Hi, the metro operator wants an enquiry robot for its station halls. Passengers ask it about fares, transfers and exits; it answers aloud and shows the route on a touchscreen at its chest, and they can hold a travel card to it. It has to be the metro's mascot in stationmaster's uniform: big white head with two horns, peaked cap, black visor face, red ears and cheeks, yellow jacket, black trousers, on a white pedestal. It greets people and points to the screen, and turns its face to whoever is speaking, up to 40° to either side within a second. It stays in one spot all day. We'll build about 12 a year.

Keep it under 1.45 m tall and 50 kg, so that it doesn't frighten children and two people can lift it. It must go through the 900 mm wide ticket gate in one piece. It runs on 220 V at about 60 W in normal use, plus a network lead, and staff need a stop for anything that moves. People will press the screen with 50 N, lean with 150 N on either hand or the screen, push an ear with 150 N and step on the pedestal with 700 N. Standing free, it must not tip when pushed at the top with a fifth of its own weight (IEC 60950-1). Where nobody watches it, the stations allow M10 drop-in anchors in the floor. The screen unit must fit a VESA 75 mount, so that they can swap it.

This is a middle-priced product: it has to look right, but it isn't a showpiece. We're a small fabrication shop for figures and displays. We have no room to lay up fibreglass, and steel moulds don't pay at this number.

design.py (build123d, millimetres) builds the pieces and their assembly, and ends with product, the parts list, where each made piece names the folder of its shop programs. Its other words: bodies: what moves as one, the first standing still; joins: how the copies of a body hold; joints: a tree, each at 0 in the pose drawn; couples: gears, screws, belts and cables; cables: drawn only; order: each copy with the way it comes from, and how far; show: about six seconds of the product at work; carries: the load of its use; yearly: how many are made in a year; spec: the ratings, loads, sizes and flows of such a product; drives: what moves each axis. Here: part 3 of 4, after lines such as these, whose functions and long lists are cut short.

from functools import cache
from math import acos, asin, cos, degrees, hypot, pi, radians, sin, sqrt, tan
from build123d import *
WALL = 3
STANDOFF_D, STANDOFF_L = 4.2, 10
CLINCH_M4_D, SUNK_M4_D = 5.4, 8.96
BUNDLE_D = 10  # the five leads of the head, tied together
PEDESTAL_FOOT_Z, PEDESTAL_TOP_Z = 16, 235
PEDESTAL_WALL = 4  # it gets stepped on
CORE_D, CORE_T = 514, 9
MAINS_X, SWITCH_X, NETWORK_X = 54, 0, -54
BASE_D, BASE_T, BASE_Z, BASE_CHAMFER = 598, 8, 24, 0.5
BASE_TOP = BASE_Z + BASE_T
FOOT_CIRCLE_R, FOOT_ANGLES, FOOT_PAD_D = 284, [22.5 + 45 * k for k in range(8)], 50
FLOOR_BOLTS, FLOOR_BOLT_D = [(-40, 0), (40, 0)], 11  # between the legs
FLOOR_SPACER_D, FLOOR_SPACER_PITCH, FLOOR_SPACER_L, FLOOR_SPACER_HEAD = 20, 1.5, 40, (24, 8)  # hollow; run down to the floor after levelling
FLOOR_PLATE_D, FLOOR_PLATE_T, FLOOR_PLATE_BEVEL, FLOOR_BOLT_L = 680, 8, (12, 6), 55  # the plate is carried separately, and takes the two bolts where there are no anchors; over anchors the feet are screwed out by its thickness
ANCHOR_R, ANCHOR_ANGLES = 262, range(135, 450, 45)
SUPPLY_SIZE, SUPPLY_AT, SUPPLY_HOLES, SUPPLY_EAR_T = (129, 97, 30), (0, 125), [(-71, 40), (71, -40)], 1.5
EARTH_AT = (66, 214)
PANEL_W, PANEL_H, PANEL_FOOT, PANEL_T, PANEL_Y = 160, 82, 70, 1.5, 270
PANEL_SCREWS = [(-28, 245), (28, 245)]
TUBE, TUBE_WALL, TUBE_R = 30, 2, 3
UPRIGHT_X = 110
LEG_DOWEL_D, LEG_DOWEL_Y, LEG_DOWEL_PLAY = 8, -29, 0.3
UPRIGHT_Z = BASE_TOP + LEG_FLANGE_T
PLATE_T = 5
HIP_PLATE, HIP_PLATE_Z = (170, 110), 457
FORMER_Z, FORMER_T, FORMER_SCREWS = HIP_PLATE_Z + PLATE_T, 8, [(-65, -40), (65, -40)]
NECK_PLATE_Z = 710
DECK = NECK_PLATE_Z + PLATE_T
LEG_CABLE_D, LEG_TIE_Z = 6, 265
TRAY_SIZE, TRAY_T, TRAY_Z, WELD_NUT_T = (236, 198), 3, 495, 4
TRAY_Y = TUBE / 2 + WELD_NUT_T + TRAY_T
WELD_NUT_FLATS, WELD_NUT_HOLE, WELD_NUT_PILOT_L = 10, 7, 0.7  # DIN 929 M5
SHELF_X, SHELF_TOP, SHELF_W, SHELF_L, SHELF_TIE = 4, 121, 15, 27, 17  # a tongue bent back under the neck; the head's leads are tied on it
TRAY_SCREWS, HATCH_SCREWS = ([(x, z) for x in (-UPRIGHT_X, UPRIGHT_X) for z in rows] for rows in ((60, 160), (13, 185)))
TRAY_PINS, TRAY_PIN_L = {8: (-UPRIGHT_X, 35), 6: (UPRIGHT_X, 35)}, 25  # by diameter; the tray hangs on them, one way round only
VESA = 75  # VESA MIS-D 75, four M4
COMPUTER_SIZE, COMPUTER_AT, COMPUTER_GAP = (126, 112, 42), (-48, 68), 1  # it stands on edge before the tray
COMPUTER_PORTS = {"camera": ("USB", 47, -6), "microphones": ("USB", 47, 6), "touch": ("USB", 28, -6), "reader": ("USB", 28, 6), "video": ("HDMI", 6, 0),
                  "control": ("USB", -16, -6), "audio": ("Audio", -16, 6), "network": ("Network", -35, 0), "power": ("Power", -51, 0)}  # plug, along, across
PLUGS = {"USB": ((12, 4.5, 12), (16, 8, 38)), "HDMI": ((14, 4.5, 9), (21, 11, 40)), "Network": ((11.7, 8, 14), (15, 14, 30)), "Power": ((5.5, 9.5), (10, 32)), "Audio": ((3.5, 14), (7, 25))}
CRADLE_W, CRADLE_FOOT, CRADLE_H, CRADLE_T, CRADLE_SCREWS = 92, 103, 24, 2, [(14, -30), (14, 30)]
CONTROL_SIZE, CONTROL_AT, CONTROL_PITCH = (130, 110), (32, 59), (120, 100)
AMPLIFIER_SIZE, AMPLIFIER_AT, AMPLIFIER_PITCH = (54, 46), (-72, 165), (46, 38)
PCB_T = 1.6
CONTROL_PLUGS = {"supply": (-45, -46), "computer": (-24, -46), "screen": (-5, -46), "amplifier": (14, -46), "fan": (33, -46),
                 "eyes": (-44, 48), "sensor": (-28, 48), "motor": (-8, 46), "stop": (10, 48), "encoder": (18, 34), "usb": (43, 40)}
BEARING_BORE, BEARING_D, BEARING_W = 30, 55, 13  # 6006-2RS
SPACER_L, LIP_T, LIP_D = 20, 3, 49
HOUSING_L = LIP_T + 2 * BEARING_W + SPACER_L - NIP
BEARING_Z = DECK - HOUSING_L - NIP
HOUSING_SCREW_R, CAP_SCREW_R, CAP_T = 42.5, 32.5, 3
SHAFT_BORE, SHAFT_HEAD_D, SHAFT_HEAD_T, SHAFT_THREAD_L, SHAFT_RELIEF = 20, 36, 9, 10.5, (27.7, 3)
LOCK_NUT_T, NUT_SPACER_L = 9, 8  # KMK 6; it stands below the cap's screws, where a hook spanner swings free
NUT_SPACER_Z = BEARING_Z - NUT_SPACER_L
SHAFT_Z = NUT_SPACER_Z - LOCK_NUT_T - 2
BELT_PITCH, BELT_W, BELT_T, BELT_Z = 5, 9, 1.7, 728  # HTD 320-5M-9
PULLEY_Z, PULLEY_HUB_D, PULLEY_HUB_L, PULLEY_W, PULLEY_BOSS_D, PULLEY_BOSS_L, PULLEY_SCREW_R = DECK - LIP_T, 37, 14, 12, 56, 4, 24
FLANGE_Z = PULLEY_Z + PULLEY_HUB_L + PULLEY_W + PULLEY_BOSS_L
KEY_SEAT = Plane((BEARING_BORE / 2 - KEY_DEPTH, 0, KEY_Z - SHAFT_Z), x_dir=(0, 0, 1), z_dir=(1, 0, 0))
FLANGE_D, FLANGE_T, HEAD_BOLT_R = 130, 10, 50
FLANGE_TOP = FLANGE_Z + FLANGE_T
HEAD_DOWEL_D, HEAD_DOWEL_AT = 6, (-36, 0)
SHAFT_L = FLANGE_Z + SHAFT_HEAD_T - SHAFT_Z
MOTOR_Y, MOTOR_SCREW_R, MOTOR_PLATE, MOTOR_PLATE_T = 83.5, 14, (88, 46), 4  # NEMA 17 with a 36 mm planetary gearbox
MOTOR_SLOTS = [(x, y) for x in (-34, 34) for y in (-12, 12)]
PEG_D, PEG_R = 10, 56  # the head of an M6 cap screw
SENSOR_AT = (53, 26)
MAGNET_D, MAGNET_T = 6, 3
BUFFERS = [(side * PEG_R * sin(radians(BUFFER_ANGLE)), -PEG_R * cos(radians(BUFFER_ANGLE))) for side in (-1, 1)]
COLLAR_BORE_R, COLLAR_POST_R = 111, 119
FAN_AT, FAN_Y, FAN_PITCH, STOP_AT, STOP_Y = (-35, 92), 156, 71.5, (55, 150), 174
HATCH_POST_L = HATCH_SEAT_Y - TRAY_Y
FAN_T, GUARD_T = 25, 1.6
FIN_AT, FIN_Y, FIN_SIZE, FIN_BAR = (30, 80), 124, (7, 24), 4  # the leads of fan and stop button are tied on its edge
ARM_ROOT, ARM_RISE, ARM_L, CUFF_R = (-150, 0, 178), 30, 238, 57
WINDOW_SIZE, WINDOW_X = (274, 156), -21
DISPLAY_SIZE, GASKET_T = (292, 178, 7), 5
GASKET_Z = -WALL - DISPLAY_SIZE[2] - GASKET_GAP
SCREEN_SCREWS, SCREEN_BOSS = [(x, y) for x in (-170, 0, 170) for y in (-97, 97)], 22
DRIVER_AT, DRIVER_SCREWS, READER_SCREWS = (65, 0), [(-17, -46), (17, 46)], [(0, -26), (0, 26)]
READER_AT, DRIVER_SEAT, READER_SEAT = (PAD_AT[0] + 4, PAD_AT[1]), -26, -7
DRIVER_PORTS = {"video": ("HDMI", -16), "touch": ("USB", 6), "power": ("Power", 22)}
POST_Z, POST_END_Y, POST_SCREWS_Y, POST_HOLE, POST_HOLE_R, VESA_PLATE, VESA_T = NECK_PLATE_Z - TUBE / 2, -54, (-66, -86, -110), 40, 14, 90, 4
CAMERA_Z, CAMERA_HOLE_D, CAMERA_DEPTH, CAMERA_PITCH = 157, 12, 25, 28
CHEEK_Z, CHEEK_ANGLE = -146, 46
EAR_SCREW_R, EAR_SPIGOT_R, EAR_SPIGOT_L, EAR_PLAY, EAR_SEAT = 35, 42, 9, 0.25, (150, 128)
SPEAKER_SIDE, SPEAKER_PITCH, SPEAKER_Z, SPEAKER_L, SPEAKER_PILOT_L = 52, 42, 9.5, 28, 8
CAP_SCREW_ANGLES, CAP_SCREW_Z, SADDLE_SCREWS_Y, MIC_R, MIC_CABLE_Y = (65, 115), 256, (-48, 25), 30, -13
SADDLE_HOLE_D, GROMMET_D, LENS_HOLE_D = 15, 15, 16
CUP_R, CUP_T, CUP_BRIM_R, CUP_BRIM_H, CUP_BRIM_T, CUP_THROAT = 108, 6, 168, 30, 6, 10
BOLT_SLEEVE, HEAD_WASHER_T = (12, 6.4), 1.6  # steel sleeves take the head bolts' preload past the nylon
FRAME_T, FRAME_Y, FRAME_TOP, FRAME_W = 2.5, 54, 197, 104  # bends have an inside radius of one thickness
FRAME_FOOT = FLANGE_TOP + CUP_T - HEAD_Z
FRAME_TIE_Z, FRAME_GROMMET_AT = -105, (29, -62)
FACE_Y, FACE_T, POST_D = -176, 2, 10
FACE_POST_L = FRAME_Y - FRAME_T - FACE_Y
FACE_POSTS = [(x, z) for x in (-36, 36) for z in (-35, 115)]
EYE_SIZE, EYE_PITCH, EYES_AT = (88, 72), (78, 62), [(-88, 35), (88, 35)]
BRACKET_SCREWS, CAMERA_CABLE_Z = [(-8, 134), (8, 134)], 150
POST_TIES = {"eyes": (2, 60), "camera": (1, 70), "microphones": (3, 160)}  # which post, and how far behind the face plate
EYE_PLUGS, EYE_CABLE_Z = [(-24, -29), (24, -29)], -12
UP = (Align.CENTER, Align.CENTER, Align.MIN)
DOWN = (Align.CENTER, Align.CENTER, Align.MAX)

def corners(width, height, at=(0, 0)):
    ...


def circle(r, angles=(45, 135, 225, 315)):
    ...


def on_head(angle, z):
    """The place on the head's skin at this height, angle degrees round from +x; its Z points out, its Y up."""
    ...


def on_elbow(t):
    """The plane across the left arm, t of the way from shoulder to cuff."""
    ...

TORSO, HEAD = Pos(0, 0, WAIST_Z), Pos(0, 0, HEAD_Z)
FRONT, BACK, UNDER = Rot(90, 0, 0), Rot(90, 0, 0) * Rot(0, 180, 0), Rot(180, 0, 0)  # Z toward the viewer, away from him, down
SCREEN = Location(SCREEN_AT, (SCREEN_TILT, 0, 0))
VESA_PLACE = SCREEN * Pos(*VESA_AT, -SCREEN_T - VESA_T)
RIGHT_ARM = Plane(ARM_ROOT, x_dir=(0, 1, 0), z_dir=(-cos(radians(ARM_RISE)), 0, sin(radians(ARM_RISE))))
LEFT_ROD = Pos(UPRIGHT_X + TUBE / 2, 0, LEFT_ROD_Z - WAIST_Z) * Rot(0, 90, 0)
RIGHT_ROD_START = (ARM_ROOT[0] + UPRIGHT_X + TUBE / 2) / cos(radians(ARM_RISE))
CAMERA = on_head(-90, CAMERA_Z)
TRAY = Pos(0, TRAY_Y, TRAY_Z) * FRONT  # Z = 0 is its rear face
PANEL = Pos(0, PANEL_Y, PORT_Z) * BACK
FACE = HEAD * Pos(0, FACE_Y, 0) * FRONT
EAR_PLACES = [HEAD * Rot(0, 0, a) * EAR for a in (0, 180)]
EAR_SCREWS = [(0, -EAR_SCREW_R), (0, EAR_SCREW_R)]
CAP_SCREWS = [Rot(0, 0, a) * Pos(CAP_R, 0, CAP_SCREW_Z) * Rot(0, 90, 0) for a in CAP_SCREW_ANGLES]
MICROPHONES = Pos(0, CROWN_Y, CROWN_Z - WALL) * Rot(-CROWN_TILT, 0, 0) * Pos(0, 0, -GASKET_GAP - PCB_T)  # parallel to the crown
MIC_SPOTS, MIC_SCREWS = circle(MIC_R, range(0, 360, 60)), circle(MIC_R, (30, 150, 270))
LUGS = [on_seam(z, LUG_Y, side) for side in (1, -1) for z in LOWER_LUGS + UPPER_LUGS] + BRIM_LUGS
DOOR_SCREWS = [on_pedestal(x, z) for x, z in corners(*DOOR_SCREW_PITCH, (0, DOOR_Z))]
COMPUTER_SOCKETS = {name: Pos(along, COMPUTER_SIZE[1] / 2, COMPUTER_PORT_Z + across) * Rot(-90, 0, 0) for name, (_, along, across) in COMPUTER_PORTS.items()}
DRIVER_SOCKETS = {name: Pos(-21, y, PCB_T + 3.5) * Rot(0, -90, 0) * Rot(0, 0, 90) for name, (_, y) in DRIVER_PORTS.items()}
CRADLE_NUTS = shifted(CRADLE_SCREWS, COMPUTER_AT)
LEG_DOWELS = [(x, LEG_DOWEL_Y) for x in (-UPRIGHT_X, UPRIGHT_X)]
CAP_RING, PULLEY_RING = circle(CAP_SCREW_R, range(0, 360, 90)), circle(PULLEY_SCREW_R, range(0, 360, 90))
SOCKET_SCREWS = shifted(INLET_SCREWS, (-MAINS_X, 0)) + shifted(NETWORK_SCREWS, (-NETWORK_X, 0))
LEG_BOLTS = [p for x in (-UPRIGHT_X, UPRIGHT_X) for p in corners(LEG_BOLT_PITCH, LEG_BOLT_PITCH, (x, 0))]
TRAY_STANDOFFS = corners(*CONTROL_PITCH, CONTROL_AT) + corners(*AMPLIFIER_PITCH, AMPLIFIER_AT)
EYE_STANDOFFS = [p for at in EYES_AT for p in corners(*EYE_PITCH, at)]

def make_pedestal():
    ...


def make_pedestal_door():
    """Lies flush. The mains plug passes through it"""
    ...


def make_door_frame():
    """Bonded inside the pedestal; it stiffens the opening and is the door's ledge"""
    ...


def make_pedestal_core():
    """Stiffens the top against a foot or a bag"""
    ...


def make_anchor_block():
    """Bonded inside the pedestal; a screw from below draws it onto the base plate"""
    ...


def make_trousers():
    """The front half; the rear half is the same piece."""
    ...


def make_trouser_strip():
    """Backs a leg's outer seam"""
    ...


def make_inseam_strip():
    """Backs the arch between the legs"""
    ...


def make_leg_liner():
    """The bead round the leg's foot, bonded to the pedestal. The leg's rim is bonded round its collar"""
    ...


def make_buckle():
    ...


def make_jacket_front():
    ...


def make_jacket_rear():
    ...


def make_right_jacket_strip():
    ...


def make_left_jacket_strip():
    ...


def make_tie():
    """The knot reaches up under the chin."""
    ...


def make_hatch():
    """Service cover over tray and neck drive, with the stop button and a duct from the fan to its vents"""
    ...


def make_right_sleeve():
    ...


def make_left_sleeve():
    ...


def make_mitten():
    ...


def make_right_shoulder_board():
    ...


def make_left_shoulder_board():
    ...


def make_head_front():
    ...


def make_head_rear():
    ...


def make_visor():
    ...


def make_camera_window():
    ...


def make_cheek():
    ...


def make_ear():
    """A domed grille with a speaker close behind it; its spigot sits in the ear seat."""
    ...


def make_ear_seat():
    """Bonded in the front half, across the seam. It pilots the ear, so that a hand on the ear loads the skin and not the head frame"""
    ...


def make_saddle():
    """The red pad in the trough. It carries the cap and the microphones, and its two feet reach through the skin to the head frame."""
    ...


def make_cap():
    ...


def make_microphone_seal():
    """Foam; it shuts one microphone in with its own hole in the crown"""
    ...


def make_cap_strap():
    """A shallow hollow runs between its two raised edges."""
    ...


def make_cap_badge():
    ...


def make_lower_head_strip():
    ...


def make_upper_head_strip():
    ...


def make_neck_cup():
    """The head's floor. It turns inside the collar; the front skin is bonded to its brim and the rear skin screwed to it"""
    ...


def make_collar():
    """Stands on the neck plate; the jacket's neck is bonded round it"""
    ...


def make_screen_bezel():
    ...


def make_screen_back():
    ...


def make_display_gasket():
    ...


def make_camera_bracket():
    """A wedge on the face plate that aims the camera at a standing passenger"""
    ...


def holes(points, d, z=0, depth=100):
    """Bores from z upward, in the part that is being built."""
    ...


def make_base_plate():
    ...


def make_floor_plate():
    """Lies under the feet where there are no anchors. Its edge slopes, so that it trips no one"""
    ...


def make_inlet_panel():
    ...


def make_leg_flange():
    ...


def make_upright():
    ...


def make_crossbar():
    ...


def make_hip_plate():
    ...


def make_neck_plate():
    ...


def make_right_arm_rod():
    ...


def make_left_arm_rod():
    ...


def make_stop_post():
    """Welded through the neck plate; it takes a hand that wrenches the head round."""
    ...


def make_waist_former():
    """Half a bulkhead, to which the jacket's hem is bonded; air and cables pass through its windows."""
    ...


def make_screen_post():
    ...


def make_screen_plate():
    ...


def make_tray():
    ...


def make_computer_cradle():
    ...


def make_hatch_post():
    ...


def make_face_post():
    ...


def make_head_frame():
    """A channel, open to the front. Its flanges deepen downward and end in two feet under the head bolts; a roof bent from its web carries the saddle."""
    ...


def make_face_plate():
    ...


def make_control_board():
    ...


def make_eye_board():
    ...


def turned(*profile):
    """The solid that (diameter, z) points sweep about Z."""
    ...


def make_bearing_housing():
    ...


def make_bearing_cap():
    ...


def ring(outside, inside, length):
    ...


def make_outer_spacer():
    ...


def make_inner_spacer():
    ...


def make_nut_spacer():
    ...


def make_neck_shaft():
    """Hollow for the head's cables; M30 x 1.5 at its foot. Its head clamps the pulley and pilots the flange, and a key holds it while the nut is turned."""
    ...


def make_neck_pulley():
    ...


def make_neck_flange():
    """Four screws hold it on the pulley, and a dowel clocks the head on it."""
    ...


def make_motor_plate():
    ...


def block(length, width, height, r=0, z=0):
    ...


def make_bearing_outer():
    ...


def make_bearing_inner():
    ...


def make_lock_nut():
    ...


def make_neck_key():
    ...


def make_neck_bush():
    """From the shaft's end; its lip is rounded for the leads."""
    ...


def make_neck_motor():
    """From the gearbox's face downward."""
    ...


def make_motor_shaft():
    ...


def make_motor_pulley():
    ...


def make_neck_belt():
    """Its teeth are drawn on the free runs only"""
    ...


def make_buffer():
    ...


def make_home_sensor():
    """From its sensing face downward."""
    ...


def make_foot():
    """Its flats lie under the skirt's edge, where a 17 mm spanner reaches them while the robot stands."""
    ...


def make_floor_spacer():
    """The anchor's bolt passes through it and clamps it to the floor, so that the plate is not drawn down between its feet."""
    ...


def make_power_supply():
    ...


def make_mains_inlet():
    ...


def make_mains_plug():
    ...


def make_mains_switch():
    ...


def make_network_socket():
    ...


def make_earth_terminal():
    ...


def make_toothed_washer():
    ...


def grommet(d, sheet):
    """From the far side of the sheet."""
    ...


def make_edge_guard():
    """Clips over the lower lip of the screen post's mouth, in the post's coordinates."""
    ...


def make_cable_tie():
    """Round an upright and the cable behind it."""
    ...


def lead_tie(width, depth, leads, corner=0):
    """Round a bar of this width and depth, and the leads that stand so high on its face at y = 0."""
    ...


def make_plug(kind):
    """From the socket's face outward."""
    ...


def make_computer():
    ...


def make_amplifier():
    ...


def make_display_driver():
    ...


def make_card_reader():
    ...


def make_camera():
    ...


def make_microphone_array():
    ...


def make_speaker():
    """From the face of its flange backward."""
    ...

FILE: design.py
def make_fan():
    with BuildPart() as part:
        add(block(80, 80, FAN_T, 4))
        holes([(0, 0)], 76)
        holes(corners(FAN_PITCH, FAN_PITCH), 4.3)
        Cylinder(16, 23, align=UP)
        Box(78, 4, 2, align=UP)
        Box(4, 78, 2, align=UP)
        with Locations((0, 0, 13)), PolarLocations(25, 7):
            Box(22, 18, 1.2, rotation=(40, 0, 0))
    return part.part


def make_fan_guard():
    """Its wires are drawn square"""
    with BuildPart() as part:
        with BuildSketch():
            for r in range(38, 0, -8):
                Circle(r + GUARD_T / 2)
                Circle(r - GUARD_T / 2, mode=Mode.SUBTRACT)
            for angle in (-45, 45):
                Rectangle(FAN_PITCH * sqrt(2), GUARD_T, rotation=angle)
            with Locations(corners(FAN_PITCH, FAN_PITCH)):
                Circle(3.8)
                Circle(2.2, mode=Mode.SUBTRACT)
        extrude(amount=GUARD_T)
    return part.part


def make_stop_button():
    return turned((0, -44), (21, -44), (21, -16), (22, -16), (22, 0), (30, 0), (30, 8), (18, 8), (18, 16), (40, 16), (40, 22), (30, 27), (0, 29))


# ---------------------------------------------------------------- fasteners; a screw's head bears on z = 0
HEADS = {"cap": {3: (5.5, 3), 4: (7, 4), 5: (8.5, 5), 6: (10, 6)}, "button": {4: (7.6, 2.2), 5: (9.5, 2.75)}, "pan": {2.2: (4, 1.6), 2.9: (5.5, 2.4), 3: (5.6, 2.4), 3.5: (6.6, 2.9)}}


def screw(kind, d, length):
    across, height = HEADS[kind][d]
    crown = {"cap": [(across, height - 0.1 * d), (across - 0.2 * d, height)], "button": [(across, 0.15 * height), (0.8 * across, 0.65 * height), (0.5 * across, height)], "pan": [(across, 0.5 * height), (0.65 * across, height)]}[kind]
    with BuildPart() as part:
        add(turned((0, -length), (0.8 * d, -length), (d, 0.1 * d - length), (d, 0), (across, 0), *crown, (0, height)))
        with BuildSketch(Plane.XY.offset(height)):
            if kind == "pan":
                Rectangle(0.55 * across, 0.7)
                Rectangle(0.7, 0.55 * across)
            else:
                RegularPolygon((0.41 if kind == "cap" else 0.31) * d, 6, major_radius=False)
        extrude(amount=-0.55 * height, mode=Mode.SUBTRACT)
    return part.part


def hexagon(flats, height, bore=0):
    with BuildPart() as part:
        with BuildSketch():
            RegularPolygon(flats / 2, 6, major_radius=False)
            if bore:
                Circle(bore / 2, mode=Mode.SUBTRACT)
        extrude(amount=height)
    return part.part


def make_weld_nut():
    with BuildPart() as part:
        add(hexagon(WELD_NUT_FLATS, WELD_NUT_T, 5))
        with Locations((0, 0, WELD_NUT_T)):
            add(ring(WELD_NUT_HOLE - 0.1, 5, WELD_NUT_PILOT_L))
    return part.part


def make_leg_bolt():
    with BuildPart() as part:
        add(hexagon(13, 5.3))
        Cylinder(4, 16, align=DOWN)
    return part.part


def make_floor_bolt():
    with BuildPart() as part:
        add(hexagon(16, 6.4))
        Cylinder(5, FLOOR_BOLT_L, align=DOWN)
    return part.part


def make_pulley_screw():
    return turned((0, -20), (4, -20), (4, (4 - SUNK_M4_D) / 2), (SUNK_M4_D, 0), (0, 0))


def pin(d, length):
    return turned((0, 0), (d - 1, 0), (d, 0.5), (d, length - 1), (d - 1, length), (0, length))


def insert(d, length):
    return turned((d, 0), (d + 1, 0), (d + 1, -length), (d, -length))


def make_clinch_nut():
    return turned((4, -0.9), (CLINCH_M4_D, -0.9), (CLINCH_M4_D, 0), (7.9, 0), (7.9, 2), (4, 2))


# ---------------------------------------------------------------- assembly
def at(place, points, z=0, turn=Rot()):
    """Places for points on the plane z of place."""
    return [place * Pos(x, y, z) * turn for x, y in points]


FLOOR = Pos()
BOARD_LIFT = STANDOFF_L - TRAY_T
CONTROL = TRAY * Pos(*CONTROL_AT, -BOARD_LIFT) * Rot(0, 180, 0)
AMPLIFIER = TRAY * Pos(*AMPLIFIER_AT, -BOARD_LIFT) * Rot(0, 180, 0)
COMPUTER = Plane((COMPUTER_AT[0], TRAY_Y - TRAY_T - COMPUTER_GAP - COMPUTER_SIZE[1] / 2, TRAY_Z + COMPUTER_AT[1]), x_dir=(0, 0, 1), z_dir=(-1, 0, 0)).location
DRIVER = SCREEN * Pos(*DRIVER_AT, DRIVER_SEAT)
SOCKETS = {kind: [COMPUTER * COMPUTER_SOCKETS[name] for name, port in COMPUTER_PORTS.items() if port[0] == kind]
           + [DRIVER * DRIVER_SOCKETS[name] for name, port in DRIVER_PORTS.items() if port[0] == kind] for kind in PLUGS}
PEDESTAL, POST = Pos(0, 0, PEDESTAL_FOOT_Z), Pos(0, POST_END_Y, POST_Z) * FRONT
MOTOR = Pos(0, MOTOR_Y, DECK)
PINION = MOTOR * Pos(0, 0, MOTOR_PLATE_T + 0.5)
BEARINGS = [Pos(0, 0, BEARING_Z + BEARING_W + SPACER_L), Pos(0, 0, BEARING_Z)]
EARTH = Pos(*EARTH_AT, BASE_TOP + PANEL_T)
FAN = TORSO * Pos(FAN_AT[0], FAN_Y, FAN_AT[1]) * FRONT
STOP = TORSO * Pos(STOP_AT[0], STOP_Y, STOP_AT[1]) * BACK
LENS = HEAD * CAMERA * Pos(0, 0, -CAMERA_DEPTH)
ANCHORS = [Rot(0, 0, a) * Pos(ANCHOR_R, 0, BASE_TOP) for a in ANCHOR_ANGLES]
FORMERS = [Rot(0, 0, a) * Pos(0, 0, FORMER_Z) for a in (0, 180)]
SADDLE_SCREWS = [(0, y) for y in SADDLE_SCREWS_Y]
SIDE_GROMMETS = [HEAD * Pos(side * (FRAME_W / 2 - FRAME_T), *FRAME_GROMMET_AT) * Rot(0, side * 90, 0) for side in (1, -1)]
# A tie's place has its Z along the leads and its Y from the bar toward them
TRAY_TIE = TRAY * Pos(SHELF_X, SHELF_TOP, TRAY_T - SHELF_TIE)
FRAME_TIE = HEAD * Pos(0, FRAME_Y - FRAME_T, FRAME_TIE_Z) * Rot(0, 0, 180)
HATCH_TIE = TORSO * Pos(FIN_AT[0], FIN_Y, FIN_AT[1]) * Rot(0, 0, 180)
FACE_TIES = {lead: FACE * Pos(*FACE_POSTS[post], -behind) * Pos(0, POST_D / 2) for lead, (post, behind) in POST_TIES.items()}

if __name__ == "__main__":
    cap_m3x8, cap_m4x10, cap_m4x12, cap_m4x16, cap_m4x20, cap_m4x25 = (screw("cap", *size) for size in ((3, 8), (4, 10), (4, 12), (4, 16), (4, 20), (4, 25)))
    cap_m5x8, cap_m5x10, cap_m5x12, cap_m5x16, cap_m6x8, cap_m6x16, cap_m6x20 = (screw("cap", *size) for size in ((5, 8), (5, 10), (5, 12), (5, 16), (6, 8), (6, 16), (6, 20)))
    button_m4x8, button_m4x10, button_m4x12, button_m5x12, button_m5x16 = (screw("button", *size) for size in ((4, 8), (4, 10), (4, 12), (5, 12), (5, 16)))
    pan_m3x8, tap_2x6, tap_3x9, tap_3x13, tap_3x35 = (screw("pan", *size) for size in ((3, 8), (2.2, 6.5), (2.9, 9.5), (3.5, 13), (3.5, 35)))
    nut_m3, nut_m4, nut_m8 = hexagon(5.5, 2.4, 3), hexagon(7, 3.2, 4), hexagon(13, 4, 8)
    insert_m4, insert_m6, standoff, washer_m4, clinch = insert(4, 8), insert(6, 10), ring(STANDOFF_D, 3, STANDOFF_L), ring(9, 4.3, 0.8), make_clinch_nut()
    foot, anchor, leg_flange, upright, leg_bolt, former, trousers = make_foot(), make_anchor_block(), make_leg_flange(), make_upright(), make_leg_bolt(), make_waist_former(), make_trousers()
    outer_ring, inner_ring, pulley_screw, buffer, hatch_post, face_post = make_bearing_outer(), make_bearing_inner(), make_pulley_screw(), make_buffer(), make_hatch_post(), make_face_post()
    washer_m5, toothed_washer, earth_terminal, weld_nut, stop_post, cable_tie = ring(10, 5.3, 1), make_toothed_washer(), make_earth_terminal(), make_weld_nut(), make_stop_post(), make_cable_tie()
    mitten, cheek, ear, speaker, eye_board, microphone_seal = make_mitten(), make_cheek(), make_ear(), make_speaker(), make_eye_board(), make_microphone_seal()
    liner, trouser_strip, lower_strip, upper_strip, leg_dowel = make_leg_liner(), make_trouser_strip(), make_lower_head_strip(), make_upper_head_strip(), pin(LEG_DOWEL_D, 24)
    bolt_sleeve, washer_m6, plugs = ring(*BOLT_SLEEVE, CUP_T), ring(12, 6.4, HEAD_WASHER_T), {kind: make_plug(kind) for kind in PLUGS}
    floor_spacer, neck_bush, ear_seat, face_washer = make_floor_spacer(), make_neck_bush(), make_ear_seat(), ring(12, 4.3, 1)
    floor_bolt = make_floor_bolt()
    frame_grommet, face_grommet, post_tie, eye_tie = grommet(GROMMET_D, FRAME_T), grommet(GROMMET_D, FACE_T), *(lead_tie(POST_D, POST_D, d, POST_D / 2 - 0.1) for d in (4, 3))

    assembly = Compound(children=[
        Pos(0, 0, BASE_Z) * make_base_plate(),  # Base plate-1
        *[p * foot for p in at(FLOOR, circle(FOOT_CIRCLE_R, FOOT_ANGLES), FLOOR_PLATE_T)],  # Foot
        *[p * floor_spacer for p in at(FLOOR, FLOOR_BOLTS, FLOOR_PLATE_T)],  # Floor spacer
        FLOOR * make_floor_plate(),  # Floor plate-1
        *[p * floor_bolt for p in at(FLOOR, FLOOR_BOLTS, FLOOR_PLATE_T + FLOOR_SPACER_L + FLOOR_SPACER_HEAD[1])],  # Floor bolt
        *[p * leg_dowel for p in at(FLOOR, LEG_DOWELS, BASE_Z)],  # Leg dowel
        Pos(*SUPPLY_AT, BASE_TOP) * make_power_supply(),  # Power supply-1
        *[p * button_m4x8 for p in at(Pos(*SUPPLY_AT), SUPPLY_HOLES, BASE_TOP + SUPPLY_EAR_T)],  # Supply screw
        Pos(*EARTH_AT, BASE_Z) * UNDER * cap_m4x20,  # Earth stud-1

        *[EARTH * Pos(0, 0, z) * toothed_washer for z in (0, 5.3)],  # Earth washer
        *[EARTH * Pos(0, 0, z) * nut_m4 for z in (0.5, 5.8)],  # Earth nut
        *[EARTH * Pos(0, 0, z) * Rot(0, 0, a) * earth_terminal for z, a in ((3.7, 0), (4.5, -90))],  # Earth terminal
        Pos(0, PANEL_Y, BASE_TOP) * make_inlet_panel(),  # Inlet panel-1
        *[p * button_m4x8 for p in at(FLOOR, PANEL_SCREWS, BASE_TOP + PANEL_T)],  # Panel screw
        PANEL * Pos(-MAINS_X, 0) * make_mains_inlet(),  # Mains inlet-1
        PANEL * Pos(-MAINS_X, 3, 3) * make_mains_plug(),  # Mains plug-1
        PANEL * Pos(-SWITCH_X, 0) * make_mains_switch(),  # Mains switch-1
        PANEL * Pos(-NETWORK_X, 0) * make_network_socket(),  # Network socket-1
        *[p * pan_m3x8 for p in at(PANEL, SOCKET_SCREWS[:2], 3) + at(PANEL, SOCKET_SCREWS[2:], 2)],  # Socket screw
        *[p * nut_m3 for p in at(PANEL, SOCKET_SCREWS, -PANEL_T, UNDER)],  # Socket nut
        PEDESTAL * make_pedestal(),  # Pedestal-1
        PEDESTAL * make_door_frame(),  # Door frame-1
        *[PEDESTAL * p * Pos(0, 0, -PEDESTAL_WALL - 0.2) * insert_m4 for p in DOOR_SCREWS],  # Door insert
        PEDESTAL * make_pedestal_door(),  # Pedestal door-1
        *[PEDESTAL * p * button_m4x12 for p in DOOR_SCREWS],  # Door screw
        Pos(0, 0, PEDESTAL_TOP_Z - PEDESTAL_WALL - CORE_T) * make_pedestal_core(),  # Pedestal core-1
        *[p * anchor for p in ANCHORS],  # Anchor block
        *[p * UNDER * insert_m6 for p in ANCHORS],  # Anchor insert
        *[p * Pos(0, 0, -BASE_T) * UNDER * cap_m6x16 for p in ANCHORS],  # Anchor screw
        *[Pos(x, 0, BASE_TOP) * leg_flange for x in (-UPRIGHT_X, UPRIGHT_X)],  # Leg flange
        *[Pos(x, 0, UPRIGHT_Z) * upright for x in (-UPRIGHT_X, UPRIGHT_X)],  # Upright
        *[p * weld_nut for p in at(TRAY, TRAY_SCREWS, TRAY_T)],  # Weld nut
        TRAY * Pos(*TRAY_PINS[8], TRAY_T + WELD_NUT_T) * UNDER * pin(8, TRAY_PIN_L),  # Large tray pin-1
        TRAY * Pos(*TRAY_PINS[6], TRAY_T + WELD_NUT_T) * UNDER * pin(6, TRAY_PIN_L),  # Small tray pin-1
        *[Pos(x, 0, LEG_TIE_Z) * cable_tie for x in (-UPRIGHT_X, UPRIGHT_X)],  # Cable tie
        *[p * leg_bolt for p in at(FLOOR, LEG_BOLTS, UPRIGHT_Z)],  # Leg bolt
        Pos(TUBE / 2 - UPRIGHT_X, 0, HIP_PLATE_Z - TUBE / 2) * Rot(0, 90, 0) * make_crossbar(),  # Crossbar-1
        Pos(0, 0, HIP_PLATE_Z) * make_hip_plate(),  # Hip plate-1
        Pos(0, 0, NECK_PLATE_Z) * make_neck_plate(),  # Neck plate-1
        TORSO * RIGHT_ARM.offset(RIGHT_ROD_START).location * make_right_arm_rod(),  # Right arm rod-1
        TORSO * LEFT_ROD * make_left_arm_rod(),  # Left arm rod-1
        *[p * former for p in FORMERS],  # Waist former
        *[p * washer_m5 for place in FORMERS for p in at(place, FORMER_SCREWS, FORMER_T)],  # Former washer
        *[p * cap_m5x16 for place in FORMERS for p in at(place, FORMER_SCREWS, FORMER_T + 1)],  # Former screw
        Pos(0, 0, DECK - HOUSING_L) * make_bearing_housing(),  # Bearing housing-1
        *[p * outer_ring for p in BEARINGS],  # Bearing outer ring
        *[p * inner_ring for p in BEARINGS],  # Bearing inner ring
        Pos(0, 0, BEARING_Z + BEARING_W) * make_outer_spacer(),  # Outer spacer-1
        Pos(0, 0, BEARING_Z + BEARING_W) * make_inner_spacer(),  # Inner spacer-1
        Pos(0, 0, BEARING_Z - CAP_T) * make_bearing_cap(),  # Bearing cap-1
        *[p * cap_m4x12 for p in at(FLOOR, CAP_RING, BEARING_Z - CAP_T, UNDER)],  # Bearing cap screw
        *[p * cap_m5x12 for p in at(FLOOR, circle(HOUSING_SCREW_R), DECK)],  # Housing screw
        Pos(0, 0, SHAFT_Z) * make_neck_shaft(),  # Neck shaft-1
        Pos(0, 0, SHAFT_Z) * KEY_SEAT.location * make_neck_key(),  # Neck key-1
        *[p * neck_bush for p in (Pos(0, 0, SHAFT_Z) * UNDER, Pos(0, 0, SHAFT_Z + SHAFT_L))],  # Neck bush
        Pos(0, 0, NUT_SPACER_Z) * make_nut_spacer(),  # Nut spacer-1
        Pos(0, 0, NUT_SPACER_Z - LOCK_NUT_T) * make_lock_nut(),  # Lock nut-1
        Pos(0, 0, PULLEY_Z) * make_neck_pulley(),  # Neck pulley-1
        Pos(0, 0, FLANGE_Z) * make_neck_flange(),  # Neck flange-1
        *[p * pulley_screw for p in at(FLOOR, PULLEY_RING, FLANGE_TOP)],  # Pulley screw
        Pos(0, -PEG_R, FLANGE_Z) * UNDER * cap_m6x8,  # Stop peg-1
        Pos(*HEAD_DOWEL_AT, FLANGE_Z) * pin(HEAD_DOWEL_D, 22),  # Head dowel-1
        Pos(*SENSOR_AT, FLANGE_Z) * Cylinder(MAGNET_D / 2, MAGNET_T, align=UP),  # Home magnet-1
        Pos(*SENSOR_AT, FLANGE_Z - 2) * make_home_sensor(),  # Home sensor-1
        *[Pos(*SENSOR_AT, z) * Rot(0, 0, 60) * nut_m8 for z in (NECK_PLATE_Z - 4, DECK)],  # Sensor nut
        *[p * stop_post for p in at(FLOOR, BUFFERS, NECK_PLATE_Z)],  # Stop post
        *[p * buffer for p in at(FLOOR, BUFFERS, DECK)],  # Buffer
        MOTOR * make_motor_plate(),  # Motor plate-1
        MOTOR * make_neck_motor(),  # Neck motor-1
        MOTOR * make_motor_shaft(),  # Neck motor shaft-1
        *[p * cap_m3x8 for p in at(MOTOR, circle(MOTOR_SCREW_R), MOTOR_PLATE_T)],  # Motor screw
        *[p * washer_m4 for p in at(MOTOR, MOTOR_SLOTS, -PLATE_T, UNDER)],  # Tension washer
        *[p * cap_m4x10 for p in at(MOTOR, MOTOR_SLOTS, -PLATE_T - 0.8, UNDER)],  # Tension screw
        PINION * make_motor_pulley(),  # Motor pulley-1
        PINION * Pos(0, 9.5, 3.5) * BACK * Cylinder(2, 6, align=DOWN),  # Set screw-1
        Pos(0, 0, BELT_Z) * make_neck_belt(),  # Neck belt-1
        TORSO * make_collar(),  # Collar-1
        *[p * insert_m4 for p in at(FLOOR, circle(COLLAR_POST_R), DECK, UNDER)],  # Collar insert
        *[p * cap_m4x12 for p in at(FLOOR, circle(COLLAR_POST_R), NECK_PLATE_Z, UNDER)],  # Collar screw
        TRAY * make_tray(),  # Tray-1
        TRAY_TIE * lead_tie(BUNDLE_D, TRAY_T, BUNDLE_D),  # Tray tie-1
        *[p * standoff for p in at(TRAY, TRAY_STANDOFFS, TRAY_T, UNDER)],  # Tray standoff
        COMPUTER * make_computer(),  # Computer-1
        COMPUTER * Pos(0, COMPUTER_SIZE[1] / 2 + COMPUTER_GAP, 0) * Rot(0, 180, 0) * make_computer_cradle(),  # Computer cradle-1
        *[p * button_m4x8 for p in at(COMPUTER, corners(VESA, VESA), -CRADLE_T, UNDER)],  # Computer screw
        *[p * clinch for p in at(TRAY, CRADLE_NUTS, 0, UNDER)],  # Cradle nut
        *[p * button_m4x8 for p in at(TRAY, CRADLE_NUTS, TRAY_T + CRADLE_T)],  # Cradle screw
        *[p * plugs["USB"] for p in SOCKETS["USB"]],  # USB plug
        *[p * plugs["HDMI"] for p in SOCKETS["HDMI"]],  # HDMI plug
        *[p * plugs["Power"] for p in SOCKETS["Power"]],  # Power plug
        *[p * plugs["Network"] for p in SOCKETS["Network"]],  # Network plug
        *[p * plugs["Audio"] for p in SOCKETS["Audio"]],  # Audio plug
        CONTROL * make_control_board(),  # Control board-1
        AMPLIFIER * make_amplifier(),  # Amplifier-1
        *[p * pan_m3x8 for p in at(TRAY, TRAY_STANDOFFS, -BOARD_LIFT - PCB_T, UNDER)],  # Board screw
        *[p * hatch_post for p in at(TRAY, HATCH_SCREWS, 0, UNDER)],  # Hatch post
        *[p * button_m5x12 for p in at(TRAY, HATCH_SCREWS, TRAY_T)],  # Hatch post screw
        *[p * cap_m5x10 for p in at(TRAY, TRAY_SCREWS, 0, UNDER)],  # Tray bolt
        TORSO * make_jacket_front(),  # Jacket front-1
        TORSO * make_jacket_rear(),  # Jacket rear-1
        *[TORSO * Rot(0, 0, a) * trousers for a in (0, 180)],  # Trousers
        *[TORSO * Rot(0, 0, a) * liner for a in (0, 180)],  # Leg liner
        *[TORSO * Rot(0, 0, a) * trouser_strip for a in (0, 180)],  # Trouser strip
        TORSO * make_inseam_strip(),  # Inseam strip-1
        TORSO * make_right_jacket_strip(),  # Right jacket strip-1
        TORSO * make_left_jacket_strip(),  # Left jacket strip-1
        TORSO * make_buckle(),  # Buckle-1
        TORSO * make_tie(),  # Tie-1
        TORSO * make_right_sleeve(),  # Right sleeve-1
        TORSO * make_left_sleeve(),  # Left sleeve-1
        *[TORSO * cuff.location * mitten for cuff in (RIGHT_ARM.offset(ARM_L), on_elbow(1))],  # Mitten
        TORSO * make_right_shoulder_board(),  # Right shoulder board-1
        TORSO * make_left_shoulder_board(),  # Left shoulder board-1
        TORSO * make_hatch(),  # Hatch-1
        *[p * button_m5x16 for p in at(TRAY, HATCH_SCREWS, -HATCH_POST_L - 5, UNDER)],  # Hatch screw
        FAN * make_fan(),  # Fan-1
        FAN * Pos(0, 0, FAN_T) * make_fan_guard(),  # Fan guard-1
        *[p * tap_3x35 for p in at(FAN, corners(FAN_PITCH, FAN_PITCH), FAN_T + GUARD_T)],  # Fan screw
        HATCH_TIE * lead_tie(FIN_SIZE[0], FIN_BAR, 4),  # Hatch tie-1
        STOP * make_stop_button(),  # Stop button-1
        STOP * Pos(0, 0, -9) * hexagon(27, 5, 22),  # Stop button nut-1
        POST * make_screen_post(),  # Screen post-1
        POST * make_edge_guard(),  # Edge guard-1
        VESA_PLACE * make_screen_plate(),  # Screen plate-1
        *[p * cap_m5x8 for p in at(FLOOR, [(0, y) for y in POST_SCREWS_Y], NECK_PLATE_Z - TUBE_WALL, UNDER)],  # Post bolt
        SCREEN * make_screen_back(),  # Screen back-1
        *[p * insert_m4 for p in at(VESA_PLACE, corners(VESA, VESA), VESA_T, UNDER)],  # Screen insert
        *[p * button_m4x10 for p in at(VESA_PLACE, corners(VESA, VESA), 0, UNDER)],  # Screen mount screw
        SCREEN * make_screen_bezel(),  # Screen bezel-1
        SCREEN * Pos(WINDOW_X, 0, -WALL) * Box(*DISPLAY_SIZE, align=DOWN),  # Display-1
        SCREEN * Pos(WINDOW_X, 0, GASKET_Z) * make_display_gasket(),  # Display gasket-1
        DRIVER * make_display_driver(),  # Display driver-1
        *[p * tap_2x6 for p in at(SCREEN * Pos(*DRIVER_AT), DRIVER_SCREWS, DRIVER_SEAT + PCB_T)],  # Driver screw
        SCREEN * Pos(*READER_AT, READER_SEAT) * UNDER * make_card_reader(),  # Card reader-1
        *[p * tap_2x6 for p in at(SCREEN * Pos(*READER_AT), READER_SCREWS, READER_SEAT - PCB_T, UNDER)],  # Reader screw
        *[p * tap_3x13 for p in at(SCREEN, SCREEN_SCREWS, -SCREEN_BOSS - 4, UNDER)],  # Screen screw
        HEAD * make_neck_cup(),  # Neck cup-1
        HEAD * make_head_frame(),  # Head frame-1
        *[p * frame_grommet for p in (HEAD * Pos(0, MIC_CABLE_Y, FRAME_TOP - FRAME_T), *SIDE_GROMMETS)],  # Grommet
        FRAME_TIE * lead_tie(BUNDLE_D, FRAME_T, BUNDLE_D),  # Frame tie-1
        *[p * bolt_sleeve for p in at(FLOOR, circle(HEAD_BOLT_R), FLANGE_TOP)],  # Bolt sleeve
        *[p * washer_m6 for p in at(HEAD, circle(HEAD_BOLT_R), FRAME_FOOT + FRAME_T)],  # Head washer
        *[p * cap_m6x20 for p in at(HEAD, circle(HEAD_BOLT_R), FRAME_FOOT + FRAME_T + HEAD_WASHER_T)],  # Head bolt
        *[p * clinch for p in at(HEAD, SADDLE_SCREWS, FRAME_TOP - FRAME_T, UNDER)],  # Saddle nut
        *[p * face_post for p in at(FACE, FACE_POSTS, 0, UNDER)],  # Face post
        *[p * face_washer for p in at(FACE, FACE_POSTS, -FACE_POST_L - FRAME_T, UNDER)],  # Face post washer
        *[p * cap_m4x12 for p in at(FACE, FACE_POSTS, -FACE_POST_L - FRAME_T - 1, UNDER)],  # Face post screw
        *[FACE_TIES[lead] * post_tie for lead in ("camera", "microphones")],  # Post tie
        FACE_TIES["eyes"] * eye_tie,  # Eye tie-1
        FACE * make_face_plate(),  # Face plate-1
        *[p * face_grommet for p in (FACE * Pos(0, EYE_CABLE_Z, 0), FACE * Pos(0, CAMERA_CABLE_Z, FACE_T) * UNDER)],  # Face grommet
        *[p * cap_m4x12 for p in at(FACE, FACE_POSTS, FACE_T)],  # Face plate screw
        *[p * standoff for p in at(FACE, EYE_STANDOFFS)],  # Eye standoff
        *[p * eye_board for p in at(FACE, EYES_AT, STANDOFF_L)],  # Eye board
        *[p * pan_m3x8 for p in at(FACE, EYE_STANDOFFS, STANDOFF_L + PCB_T)],  # Eye screw
        FACE * make_camera_bracket(),  # Camera bracket-1
        *[p * tap_3x9 for p in at(FACE, BRACKET_SCREWS, 0, UNDER)],  # Bracket screw
        LENS * make_camera(),  # Camera-1
        *[p * tap_2x6 for p in at(LENS, corners(CAMERA_PITCH, CAMERA_PITCH), PCB_T)],  # Camera screw
        HEAD * make_head_front(),  # Head front-1
        HEAD * make_visor(),  # Visor-1
        HEAD * CAMERA * Pos(0, 0, -WALL) * make_camera_window(),  # Camera window-1
        *[HEAD * on_head(a - 90, CHEEK_Z) * cheek for a in (-CHEEK_ANGLE, CHEEK_ANGLE)],  # Cheek
        *[HEAD * Rot(0, 0, a) * lower_strip for a in (0, 180)],  # Lower head strip
        *[HEAD * Rot(0, 0, a) * upper_strip for a in (0, 180)],  # Upper head strip
        *[HEAD * p * Pos(0, 0, -WALL - 0.2) * insert_m4 for p in LUGS],  # Lug insert
        *[HEAD * Rot(0, 0, a) * ear_seat for a in (0, 180)],  # Ear seat
        *[p * insert_m4 for place in EAR_PLACES for p in at(place, EAR_SCREWS, -EAR_SPIGOT_L)],  # Ear insert
        HEAD * make_head_rear(),  # Head rear-1
        *[HEAD * p * button_m4x10 for p in LUGS],  # Lug screw
        *[p * ear for p in EAR_PLACES],  # Ear
        *[p * Pos(0, 0, SPEAKER_Z) * speaker for p in EAR_PLACES],  # Speaker
        *[p * tap_3x9 for place in EAR_PLACES for p in at(place, corners(SPEAKER_PITCH, SPEAKER_PITCH), SPEAKER_Z - 2.5, UNDER)],  # Speaker screw
        *[p * cap_m4x25 for place in EAR_PLACES for p in at(place, EAR_SCREWS, 10)],  # Ear screw
        HEAD * make_saddle(),  # Saddle-1
        *[p * cap_m4x16 for p in at(HEAD, SADDLE_SCREWS, FRAME_TOP + 10)],  # Saddle screw
        HEAD * MICROPHONES * make_microphone_array(),  # Microphone array-1
        *[p * tap_3x9 for p in at(HEAD * MICROPHONES, MIC_SCREWS, PCB_T)],  # Microphone screw
        *[p * microphone_seal for p in at(HEAD * MICROPHONES, MIC_SPOTS, PCB_T)],  # Microphone seal
        HEAD * make_cap(),  # Cap-1
        HEAD * make_cap_strap(),  # Cap strap-1
        HEAD * make_cap_badge(),  # Cap badge-1
        *[HEAD * p * tap_3x13 for p in CAP_SCREWS],  # Cap screw
    ])


# ---------------------------------------------------------------- product
WHITE, YELLOW, BLACK, RED, GOLD = "#f0eeee gloss paint", "#e6bd6c gloss paint", "#121214 gloss paint", "#c8301e gloss paint", "#dba51c gloss paint"
POWDER, SATIN, NYLON = "dark grey paint", "#26262a paint", "light grey plastic"
STEEL, ALUMINIUM, SHEET_ALUMINIUM = "mild steel S235", "aluminium 6061-T6", "aluminium 5052-H32"

MADE = {
    "Base plate": (STEEL, POWDER), "Floor plate": (STEEL, POWDER), "Inlet panel": ("steel DC01", "zinc steel"), "Pedestal": ("ABS V0", WHITE), "Pedestal core": ("plywood", "plywood"), "Anchor block": ("PA12", NYLON),
    "Leg flange": (STEEL, POWDER), "Upright": (STEEL, POWDER), "Crossbar": (STEEL, POWDER), "Hip plate": (STEEL, POWDER), "Neck plate": (STEEL, POWDER),
    "Right arm rod": (STEEL, POWDER), "Left arm rod": (STEEL, POWDER), "Stop post": (STEEL, POWDER), "Waist former": ("ABS", "grey plastic"),
    "Bearing housing": (ALUMINIUM, "aluminium"), "Outer spacer": (ALUMINIUM, "aluminium"), "Inner spacer": (ALUMINIUM, "aluminium"), "Bearing cap": (STEEL, "zinc steel"),
    "Neck shaft": ("steel C45", "blackened steel"), "Neck pulley": (ALUMINIUM, "aluminium"), "Neck flange": (ALUMINIUM, "aluminium"), "Motor plate": (STEEL, "zinc steel"), "Collar": ("PA12", YELLOW),
    "Tray": (SHEET_ALUMINIUM, "aluminium"), "Control board": ("FR4", "green plastic"), "Hatch post": (ALUMINIUM, "aluminium"),
    "Jacket front": ("ABS V0", YELLOW), "Jacket rear": ("ABS V0", YELLOW), "Trousers": ("ABS V0", BLACK), "Buckle": ("PA12", BLACK), "Tie": ("PA12", RED),
    "Right sleeve": ("PA12", YELLOW), "Left sleeve": ("PA12", YELLOW), "Mitten": ("PA12", WHITE), "Right shoulder board": ("PA12", BLACK), "Left shoulder board": ("PA12", BLACK), "Hatch": ("PA12", YELLOW),
    "Screen post": (STEEL, SATIN), "Screen plate": (STEEL, SATIN), "Screen back": ("PA12", SATIN), "Screen bezel": ("PA12", SATIN), "Display gasket": ("foam", "black foam"),
    "Neck cup": ("PA12", WHITE), "Head frame": (SHEET_ALUMINIUM, "aluminium"), "Face post": (ALUMINIUM, "aluminium"), "Face plate": (SHEET_ALUMINIUM, "black paint"),
    "Eye board": ("FR4", "black plastic"), "Camera bracket": ("PA12", NYLON), "Head front": ("ABS V0", WHITE), "Head rear": ("ABS V0", WHITE),
    "Visor": ("acrylic", "#08080a gloss plastic"),  # smoked; the eyes shine through it
    "Camera window": ("acrylic", "#101014 gloss plastic"), "Cheek": ("PA12", RED), "Lower head strip": ("PA12", WHITE), "Ear": ("PA12", RED),
    "Saddle": ("PA12", RED), "Cap": ("PA12", BLACK), "Cap strap": ("PA12", GOLD), "Cap badge": ("PA12", RED),
    "Upper head strip": ("PA12", WHITE), "Microphone seal": ("foam", "black foam"), "Leg liner": ("PA12", BLACK), "Right jacket strip": ("ABS V0", YELLOW), "Left jacket strip": ("ABS V0", YELLOW),
    "Pedestal door": ("ABS V0", WHITE), "Door frame": ("PA12", WHITE), "Computer cradle": (SHEET_ALUMINIUM, "aluminium"), "Trouser strip": ("ABS V0", BLACK), "Inseam strip": ("ABS V0", BLACK),
    "Nut spacer": (ALUMINIUM, "aluminium"), "Ear seat": ("PA12", NYLON),
}
STANDARD = {
    "ISO4762 M3x8": ["Motor screw"], "ISO4762 M4x10": ["Tension screw"],
    "ISO4762 M4x12": ["Bearing cap screw", "Collar screw", "Face post screw", "Face plate screw"], "ISO4762 M4x16": ["Saddle screw"], "ISO4762 M4x20": ["Earth stud"], "ISO4762 M4x25": ["Ear screw"],
    "ISO4762 M5x8": ["Post bolt"], "ISO4762 M5x10": ["Tray bolt"], "ISO4762 M5x12": ["Housing screw"], "ISO4762 M5x16": ["Former screw"], "ISO4762 M6x8": ["Stop peg"], "ISO4762 M6x16": ["Anchor screw"],
    "ISO4762 M6x20": ["Head bolt"], "ISO7089 M6": ["Head washer"], "ISO2338 6x22": ["Head dowel"], "ISO2338 8x24": ["Leg dowel"], "ISO7380 M4x12": ["Door screw"],
    "ISO7380 M4x8": ["Panel screw", "Supply screw", "Computer screw", "Cradle screw"], "ISO7380 M4x10": ["Screen mount screw", "Lug screw"], "ISO7380 M5x12": ["Hatch post screw"], "ISO7380 M5x16": ["Hatch screw"],
    "ISO7045 M3x8": ["Socket screw", "Board screw", "Eye screw"], "ISO4017 M8x16": ["Leg bolt"], "ISO4017 M10x55": ["Floor bolt"], "ISO10642 M4x20": ["Pulley screw"], "ISO4026 M4x6": ["Set screw"],
    "TAPPING 2.2x6.5": ["Driver screw", "Reader screw", "Camera screw"], "TAPPING 2.9x9.5": ["Bracket screw", "Speaker screw", "Microphone screw"],
    "TAPPING 3.5x13": ["Screen screw", "Cap screw"], "TAPPING 3.5x35": ["Fan screw"],
    "ISO4032 M3": ["Socket nut"], "ISO4032 M4": ["Earth nut"], "ISO4035 M8x1": ["Sensor nut"], "ISO7089 M4": ["Tension washer"], "ISO7089 M5": ["Former washer"],
    "INSERT M4x8": ["Collar insert", "Screen insert", "Lug insert", "Door insert", "Ear insert"], "INSERT M6x10": ["Anchor insert"], "CLINCH M4": ["Saddle nut", "Cradle nut"],
    "STANDOFF M3x10": ["Tray standoff", "Eye standoff"], "MAGNET 6x3": ["Home magnet"],
}


def thread(male, d, pitch, z0, z1, points=((0, 0),)):
    return [{"male": male, "d": d, "pitch": pitch, "from": [x, y, z0], "to": [x, y, z1]} for x, y in points]


def unit(name, material, finish, grams, threads=()):
    return {"bought": name, "material": material, "finish": finish, "grams": grams, "threads": list(threads)}


MOTOR_NAME = "NEMA 17 stepper motor 0.4 N m 1.5 A 12 V with 200-line encoder and 20:1 planetary gearbox"
BEARING_NAME = "ball bearing 6006-2RS 30 x 55 x 13"
STOP_NAME = "latching emergency stop button 22 mm, 1 NC, 24 V 3 A"
UNITS = {
    "Foot": unit("levelling foot M10 x 34 with 50 mm rubber pad and nylon locking patch", "steel", "black plastic", 55, thread(True, 10, 1.5, 8, 42)),
    "Floor spacer": unit("hollow levelling bolt M20 x 1.5 x 40, 11 mm bore, with nylon locking patch", "steel", "zinc steel", 84, thread(True, FLOOR_SPACER_D, FLOOR_SPACER_PITCH, 0, FLOOR_SPACER_L)),
    "Power supply": unit("enclosed power supply 220 V to 12 V 8.5 A 100 W with terminal cover", "aluminium", "aluminium", 340),
    "Earth terminal": unit("crimp ring terminal M4", "copper", "tin", 1),
    "Earth washer": unit("toothed lock washer DIN 6797 A 4.3", "steel", "zinc steel", 0.1),
    "Grommet": unit("push-in rubber grommet for a 15 mm hole in 2.5 mm sheet", "rubber", "black rubber", 1),
    "Face grommet": unit("push-in rubber grommet for a 15 mm hole in 2 mm sheet", "rubber", "black rubber", 1),
    "Edge guard": unit("clip-on edge protector for 2 mm sheet, 22 long", "PVC", "black plastic", 1),
    "Large tray pin": unit("unthreaded weld stud ISO 13918 UD 8 x 25", "steel", POWDER, 10),
    "Small tray pin": unit("unthreaded weld stud ISO 13918 UD 6 x 25", "steel", POWDER, 6),
    "Bolt sleeve": unit("steel spacer sleeve 12 x 6.4 x 6", "steel", "zinc steel", 4),
    "USB plug": unit("moulded USB A plug of a lead", "PVC", "black plastic", 7),
    "HDMI plug": unit("moulded HDMI A plug of a lead", "PVC", "black plastic", 12),
    "Power plug": unit("moulded 5.5 x 2.5 barrel plug of a 12 V lead", "PVC", "black plastic", 5),
    "Network plug": unit("RJ45 plug of a patch lead, with boot", "PC", "grey plastic", 5),
    "Audio plug": unit("moulded 3.5 mm stereo jack plug of a lead", "PVC", "black plastic", 3),
    "Cable tie": unit("cable tie 4.8 x 200", "PA6", "black plastic", 1),
    **{name: unit("cable tie 3.6 x 100", "PA6", "black plastic", 0.4) for name in ("Tray tie", "Frame tie", "Post tie", "Eye tie", "Hatch tie")},
    "Neck bush": unit("push-in cable bush for a 20 mm tube end", "PA6", "black plastic", 2),
    "Neck key": unit("parallel key DIN 6885-3 A 6 x 4 x 20", "steel", "steel", 3.5),
    "Face post washer": unit("large washer ISO 7093 M4", "steel", "zinc steel", 0.8),
    "Fan guard": unit("wire finger guard for an 80 mm fan", "steel", "chrome", 16),
    "Weld nut": unit("hexagon weld nut DIN 929 M5", "steel", POWDER, 2, thread(False, 5, 0.8, 0, WELD_NUT_T + WELD_NUT_PILOT_L)),
    "Mains inlet": unit("IEC 60320 C14 inlet 250 V 10 A with slow 2 A fuse and insulating boot", "PA6 V0", "black plastic", 22),
    "Mains plug": unit("self-locking IEC 60320 C13 plug of the mains cord, 250 V 10 A, released by a slider", "PVC", "black plastic", 35),
    "Mains switch": unit("two-pole rocker switch 250 V 10 A, snap-in 22 x 30, with insulating boot", "PA6 V0", "black plastic", 14),
    "Network socket": unit("RJ45 feed-through socket, D size", "PA6", "black plastic", 20),
    "Bearing outer ring": unit(BEARING_NAME, "steel", "steel", 80),
    "Bearing inner ring": unit(BEARING_NAME, "steel", "steel", 40),
    "Lock nut": unit("self-locking shaft nut KMK 6, M30 x 1.5", "steel", "steel", 50, thread(False, 30, 1.5, 0, LOCK_NUT_T)),
    "Home sensor": unit("Hall switch M8 x 1, NPN, 5 to 24 V", "brass", "nickel", 18, thread(True, 8, 1, -38, 0)),
    "Buffer": unit("rubber sleeve 12 x 16 x 26", "rubber", "black rubber", 3),
    "Neck motor": unit(MOTOR_NAME, "steel", "blackened steel", 620, thread(False, 3, 0.5, -7, 0, circle(MOTOR_SCREW_R))),
    "Neck motor shaft": unit(MOTOR_NAME, "steel", "steel", 15),
    "Motor pulley": unit("timing pulley HTD 5M, 20 teeth, 8 mm bore", "aluminium", "aluminium", 28, [{"male": False, "d": 4, "pitch": 0.7, "from": [0, 4, 3.5], "to": [0, 10, 3.5]}]),
    "Neck belt": unit("timing belt HTD 320-5M-9", "rubber", "black rubber", 11),
    "Computer": unit("fanless mini computer 12 V 25 W with five USB sockets", "aluminium", "black anodised aluminium", 750, thread(False, 4, 0.7, 0, 7, corners(VESA, VESA))),
    "Amplifier": unit("class D amplifier module 12 V 2 x 5 W", "FR4", "blue plastic", 25),
    "Fan": unit("fan 80 x 25, 12 V 1.5 W", "PBT", "black plastic", 75),
    "Stop button": unit(STOP_NAME, "PA6", "red plastic", 40, thread(True, 22, 1, -16, 0)),
    "Stop button nut": unit(STOP_NAME, "PA6", "black plastic", 3, thread(False, 22, 1, 0, 5)),
    "Display": unit("12.5 inch LCD with touch glass, 12 V 7 W", "glass", "#3a3a3e gloss plastic", 560),
    "Display driver": unit("HDMI and USB touch driver module 12 V 2 W", "FR4", "green plastic", 30),
    "Card reader": unit("contactless card reader module, USB 5 V 0.5 W", "FR4", "blue plastic", 10),

    "Camera": unit("USB camera module 1280 x 720, 5 V 1 W", "FR4", "black plastic", 12),
    "Microphone array": unit("USB six-microphone array with echo cancelling, 5 V 1 W", "FR4", "black plastic", 18),
    "Speaker": unit("speaker 50 mm 8 ohm 5 W with back cup", "steel", "black plastic", 70),
}

PIECES = {name: {"folder": name.lower().replace(" ", "_"), "material": material, "finish": finish} for name, (material, finish) in MADE.items()}
PIECES["Neck shaft"]["threads"] = thread(True, BEARING_BORE, 1.5, 0, SHAFT_THREAD_L)
PIECES |= {name: {"bought": size} for size, names in STANDARD.items() for name in names} | UNITS
PIECES["Earth stud"]["finish"] = "zinc steel"

COUNTS = {2: ["Supply screw", "Earth nut", "Earth washer", "Earth terminal", "Cable tie", "Stop post", "Panel screw", "Leg flange", "Leg dowel", "Upright", "Waist former", "Bearing outer ring", "Bearing inner ring", "Sensor nut", "Buffer",
              "Trousers", "Trouser strip", "Leg liner", "Mitten", "Driver screw", "Reader screw", "Saddle nut", "Eye board", "Bracket screw", "Cheek", "Lower head strip", "Upper head strip", "Ear", "Speaker", "Saddle screw", "Cap screw",
              "Cradle nut", "Cradle screw", "HDMI plug", "Power plug", "Floor spacer", "Floor bolt", "Neck bush", "Ear seat", "Face grommet", "Post tie"],
          3: ["Microphone screw", "Post bolt", "Grommet"],
          4: ["Socket screw", "Socket nut", "Weld nut", "Former washer", "Former screw", "Hatch post screw", "Bearing cap screw", "Housing screw", "Pulley screw", "Motor screw", "Tension washer", "Tension screw", "Collar insert",
              "Collar screw", "Computer screw", "Hatch post", "Tray bolt", "Hatch screw", "Fan screw", "Screen insert", "Screen mount screw", "Head bolt", "Head washer", "Bolt sleeve", "Ear insert", "Face post", "Face post screw",
              "Face plate screw", "Camera screw", "Ear screw", "Door insert", "Door screw", "Face post washer"],
          6: ["Screen screw", "Microphone seal", "USB plug"],
          7: ["Anchor block", "Anchor insert", "Anchor screw"],
          8: ["Foot", "Leg bolt", "Tray standoff", "Board screw", "Eye standoff", "Eye screw", "Speaker screw", "Lug insert", "Lug screw"]}


def copies(*names):
    """A piece's name stands for all its copies."""
    count = {name: n for n, pieces in COUNTS.items() for name in pieces}
    return [copy for name in names for copy in ([f"{name}-{k + 1}" for k in range(count.get(name, 1))] if name in PIECES else [name])]


def joined(how, *pairs):
    """Copies pair off in turn; where one side has fewer, each of them takes its share."""
    out = []
    for first, second in pairs:
        a, b = copies(first), copies(second)
        n = max(len(a), len(b))
        out += [[a[k * len(a) // n], b[k * len(b) // n], how] for k in range(n)]
    return out


def out_of(place, sign=1):
    return [round(sign * v, 4) for v in Plane(place).z_dir]


def put(names, way=None, travel=40):
    step = {"put": copies(*([names] if isinstance(names, str) else names))}
    return step | {"from": list(way), "travel": travel} if way else step


def tied(*names):
    return put(names) | {"in_place": "tied"}


def group(name, steps, way=None, travel=40):
    return [{"group": name, "steps": steps}, put("@" + name, way, travel)]


def some(name, *numbers):
    return [f"{name}-{n}" for n in numbers]


def square_on(name, places, *numbers):
    """A step for each of these copies, or for all, along the Z of its place."""
    return [put(f"{name}-{n}", out_of(places[n - 1])) for n in numbers or range(1, len(places) + 1)]


def cable(d, colour, *runs):
    """runs are (body, points); the cable passes each point on the way from the one before to the one after."""
    spots = [(body, Vector(p)) for body, points in runs for p in points]
    ways = [(b[1] - a[1]).normalized() for a, b in zip(spots, spots[1:])]
    heading = [ways[0], *((a + b).normalized() for a, b in zip(ways, ways[1:])), ways[-1]]
    return {"d": d, "finish": colour + " rubber", "through": [[body, [round(v, 1) for v in p], [round(v, 3) for v in way]] for (body, p), way in zip(spots, heading)]}


def on(place, *points):
    return [tuple((place * Pos(*p)).position) for p in points]


def plug(name, *out):
    return on(CONTROL, *[(*CONTROL_PLUGS[name], PCB_T + z) for z in out])


def port(name, *out):
    """Out of the end of a plug on the computer."""
    return on(COMPUTER * COMPUTER_SOCKETS[name], *[(0, 0, PLUGS[COMPUTER_PORTS[name][0]][1][-1] + z) for z in out])


def driver_port(name, *out):
    return on(DRIVER * DRIVER_SOCKETS[name], *[(0, 0, PLUGS[DRIVER_PORTS[name][0]][1][-1] + z) for z in out])


def amplifier_plug(x, y, *out):
    return on(AMPLIFIER, *[(x, y, PCB_T + 10 + z) for z in out])


def to_head(d, colour, start, lane, end):
    """Tied on the tray's shelf, up through the hollow shaft, and tied again on the head frame: the 260 mm between the ties take the twist. lane: its angle in the bundle."""
    (u, v), r = circle((BUNDLE_D - d) / 2, [lane])[0], 2 * BUNDLE_D
    level = TRAY_Z + SHELF_TOP + BUNDLE_D / 2
    bend = [(u + SHELF_X * (a / 90) ** 2, r - (r - v) * cos(radians(a)), level + r - (r - v) * sin(radians(a))) for a in (90, 60, 30, 0)]
    below = on(TRAY_TIE, *[(u, BUNDLE_D / 2 + v, z) for z in (-6, 0, 8)]) + bend + [(u, v, SHAFT_Z + z) for z in (4, 20)]
    above = [(u, v, FLANGE_TOP + z) for z in (-15, 5, 15)] + [(u, v + 9, FLANGE_TOP + 45)] + on(FRAME_TIE, *[(-u, BUNDLE_D / 2 - v + off, z) for off, z in ((9, -45), (0, -15), (0, -6), (0, 4))])
    return cable(d, colour, ("body", start + below), ("head", above + end))


def along_post(lead, d, *places):
    """On top of a face post, under its tie."""
    return on(FACE_TIES[lead], *[(0, d / 2 + (0.5 if z else 0), z) for z in places])


def to_speaker(k, first):
    """Through the frame's flange, with slack enough to lift the ear off."""
    return [first] + on(SIDE_GROMMETS[k], (0, 0, -10), (0, 0, 0), (0, 0, 12)) + on(EAR_PLACES[k], (0, -95, -130), (0, -75, -75), (0, -10, -60), (0, 0, SPEAKER_Z - SPEAKER_L - 14), (0, 0, SPEAKER_Z - SPEAKER_L))


def on_fin(x, d):
    """Up the edge of the hatch's fin, under its tie."""
    return on(HATCH_TIE, *[(-x, d / 2, z) for z in (-22, -10, 0, 10, 16)])
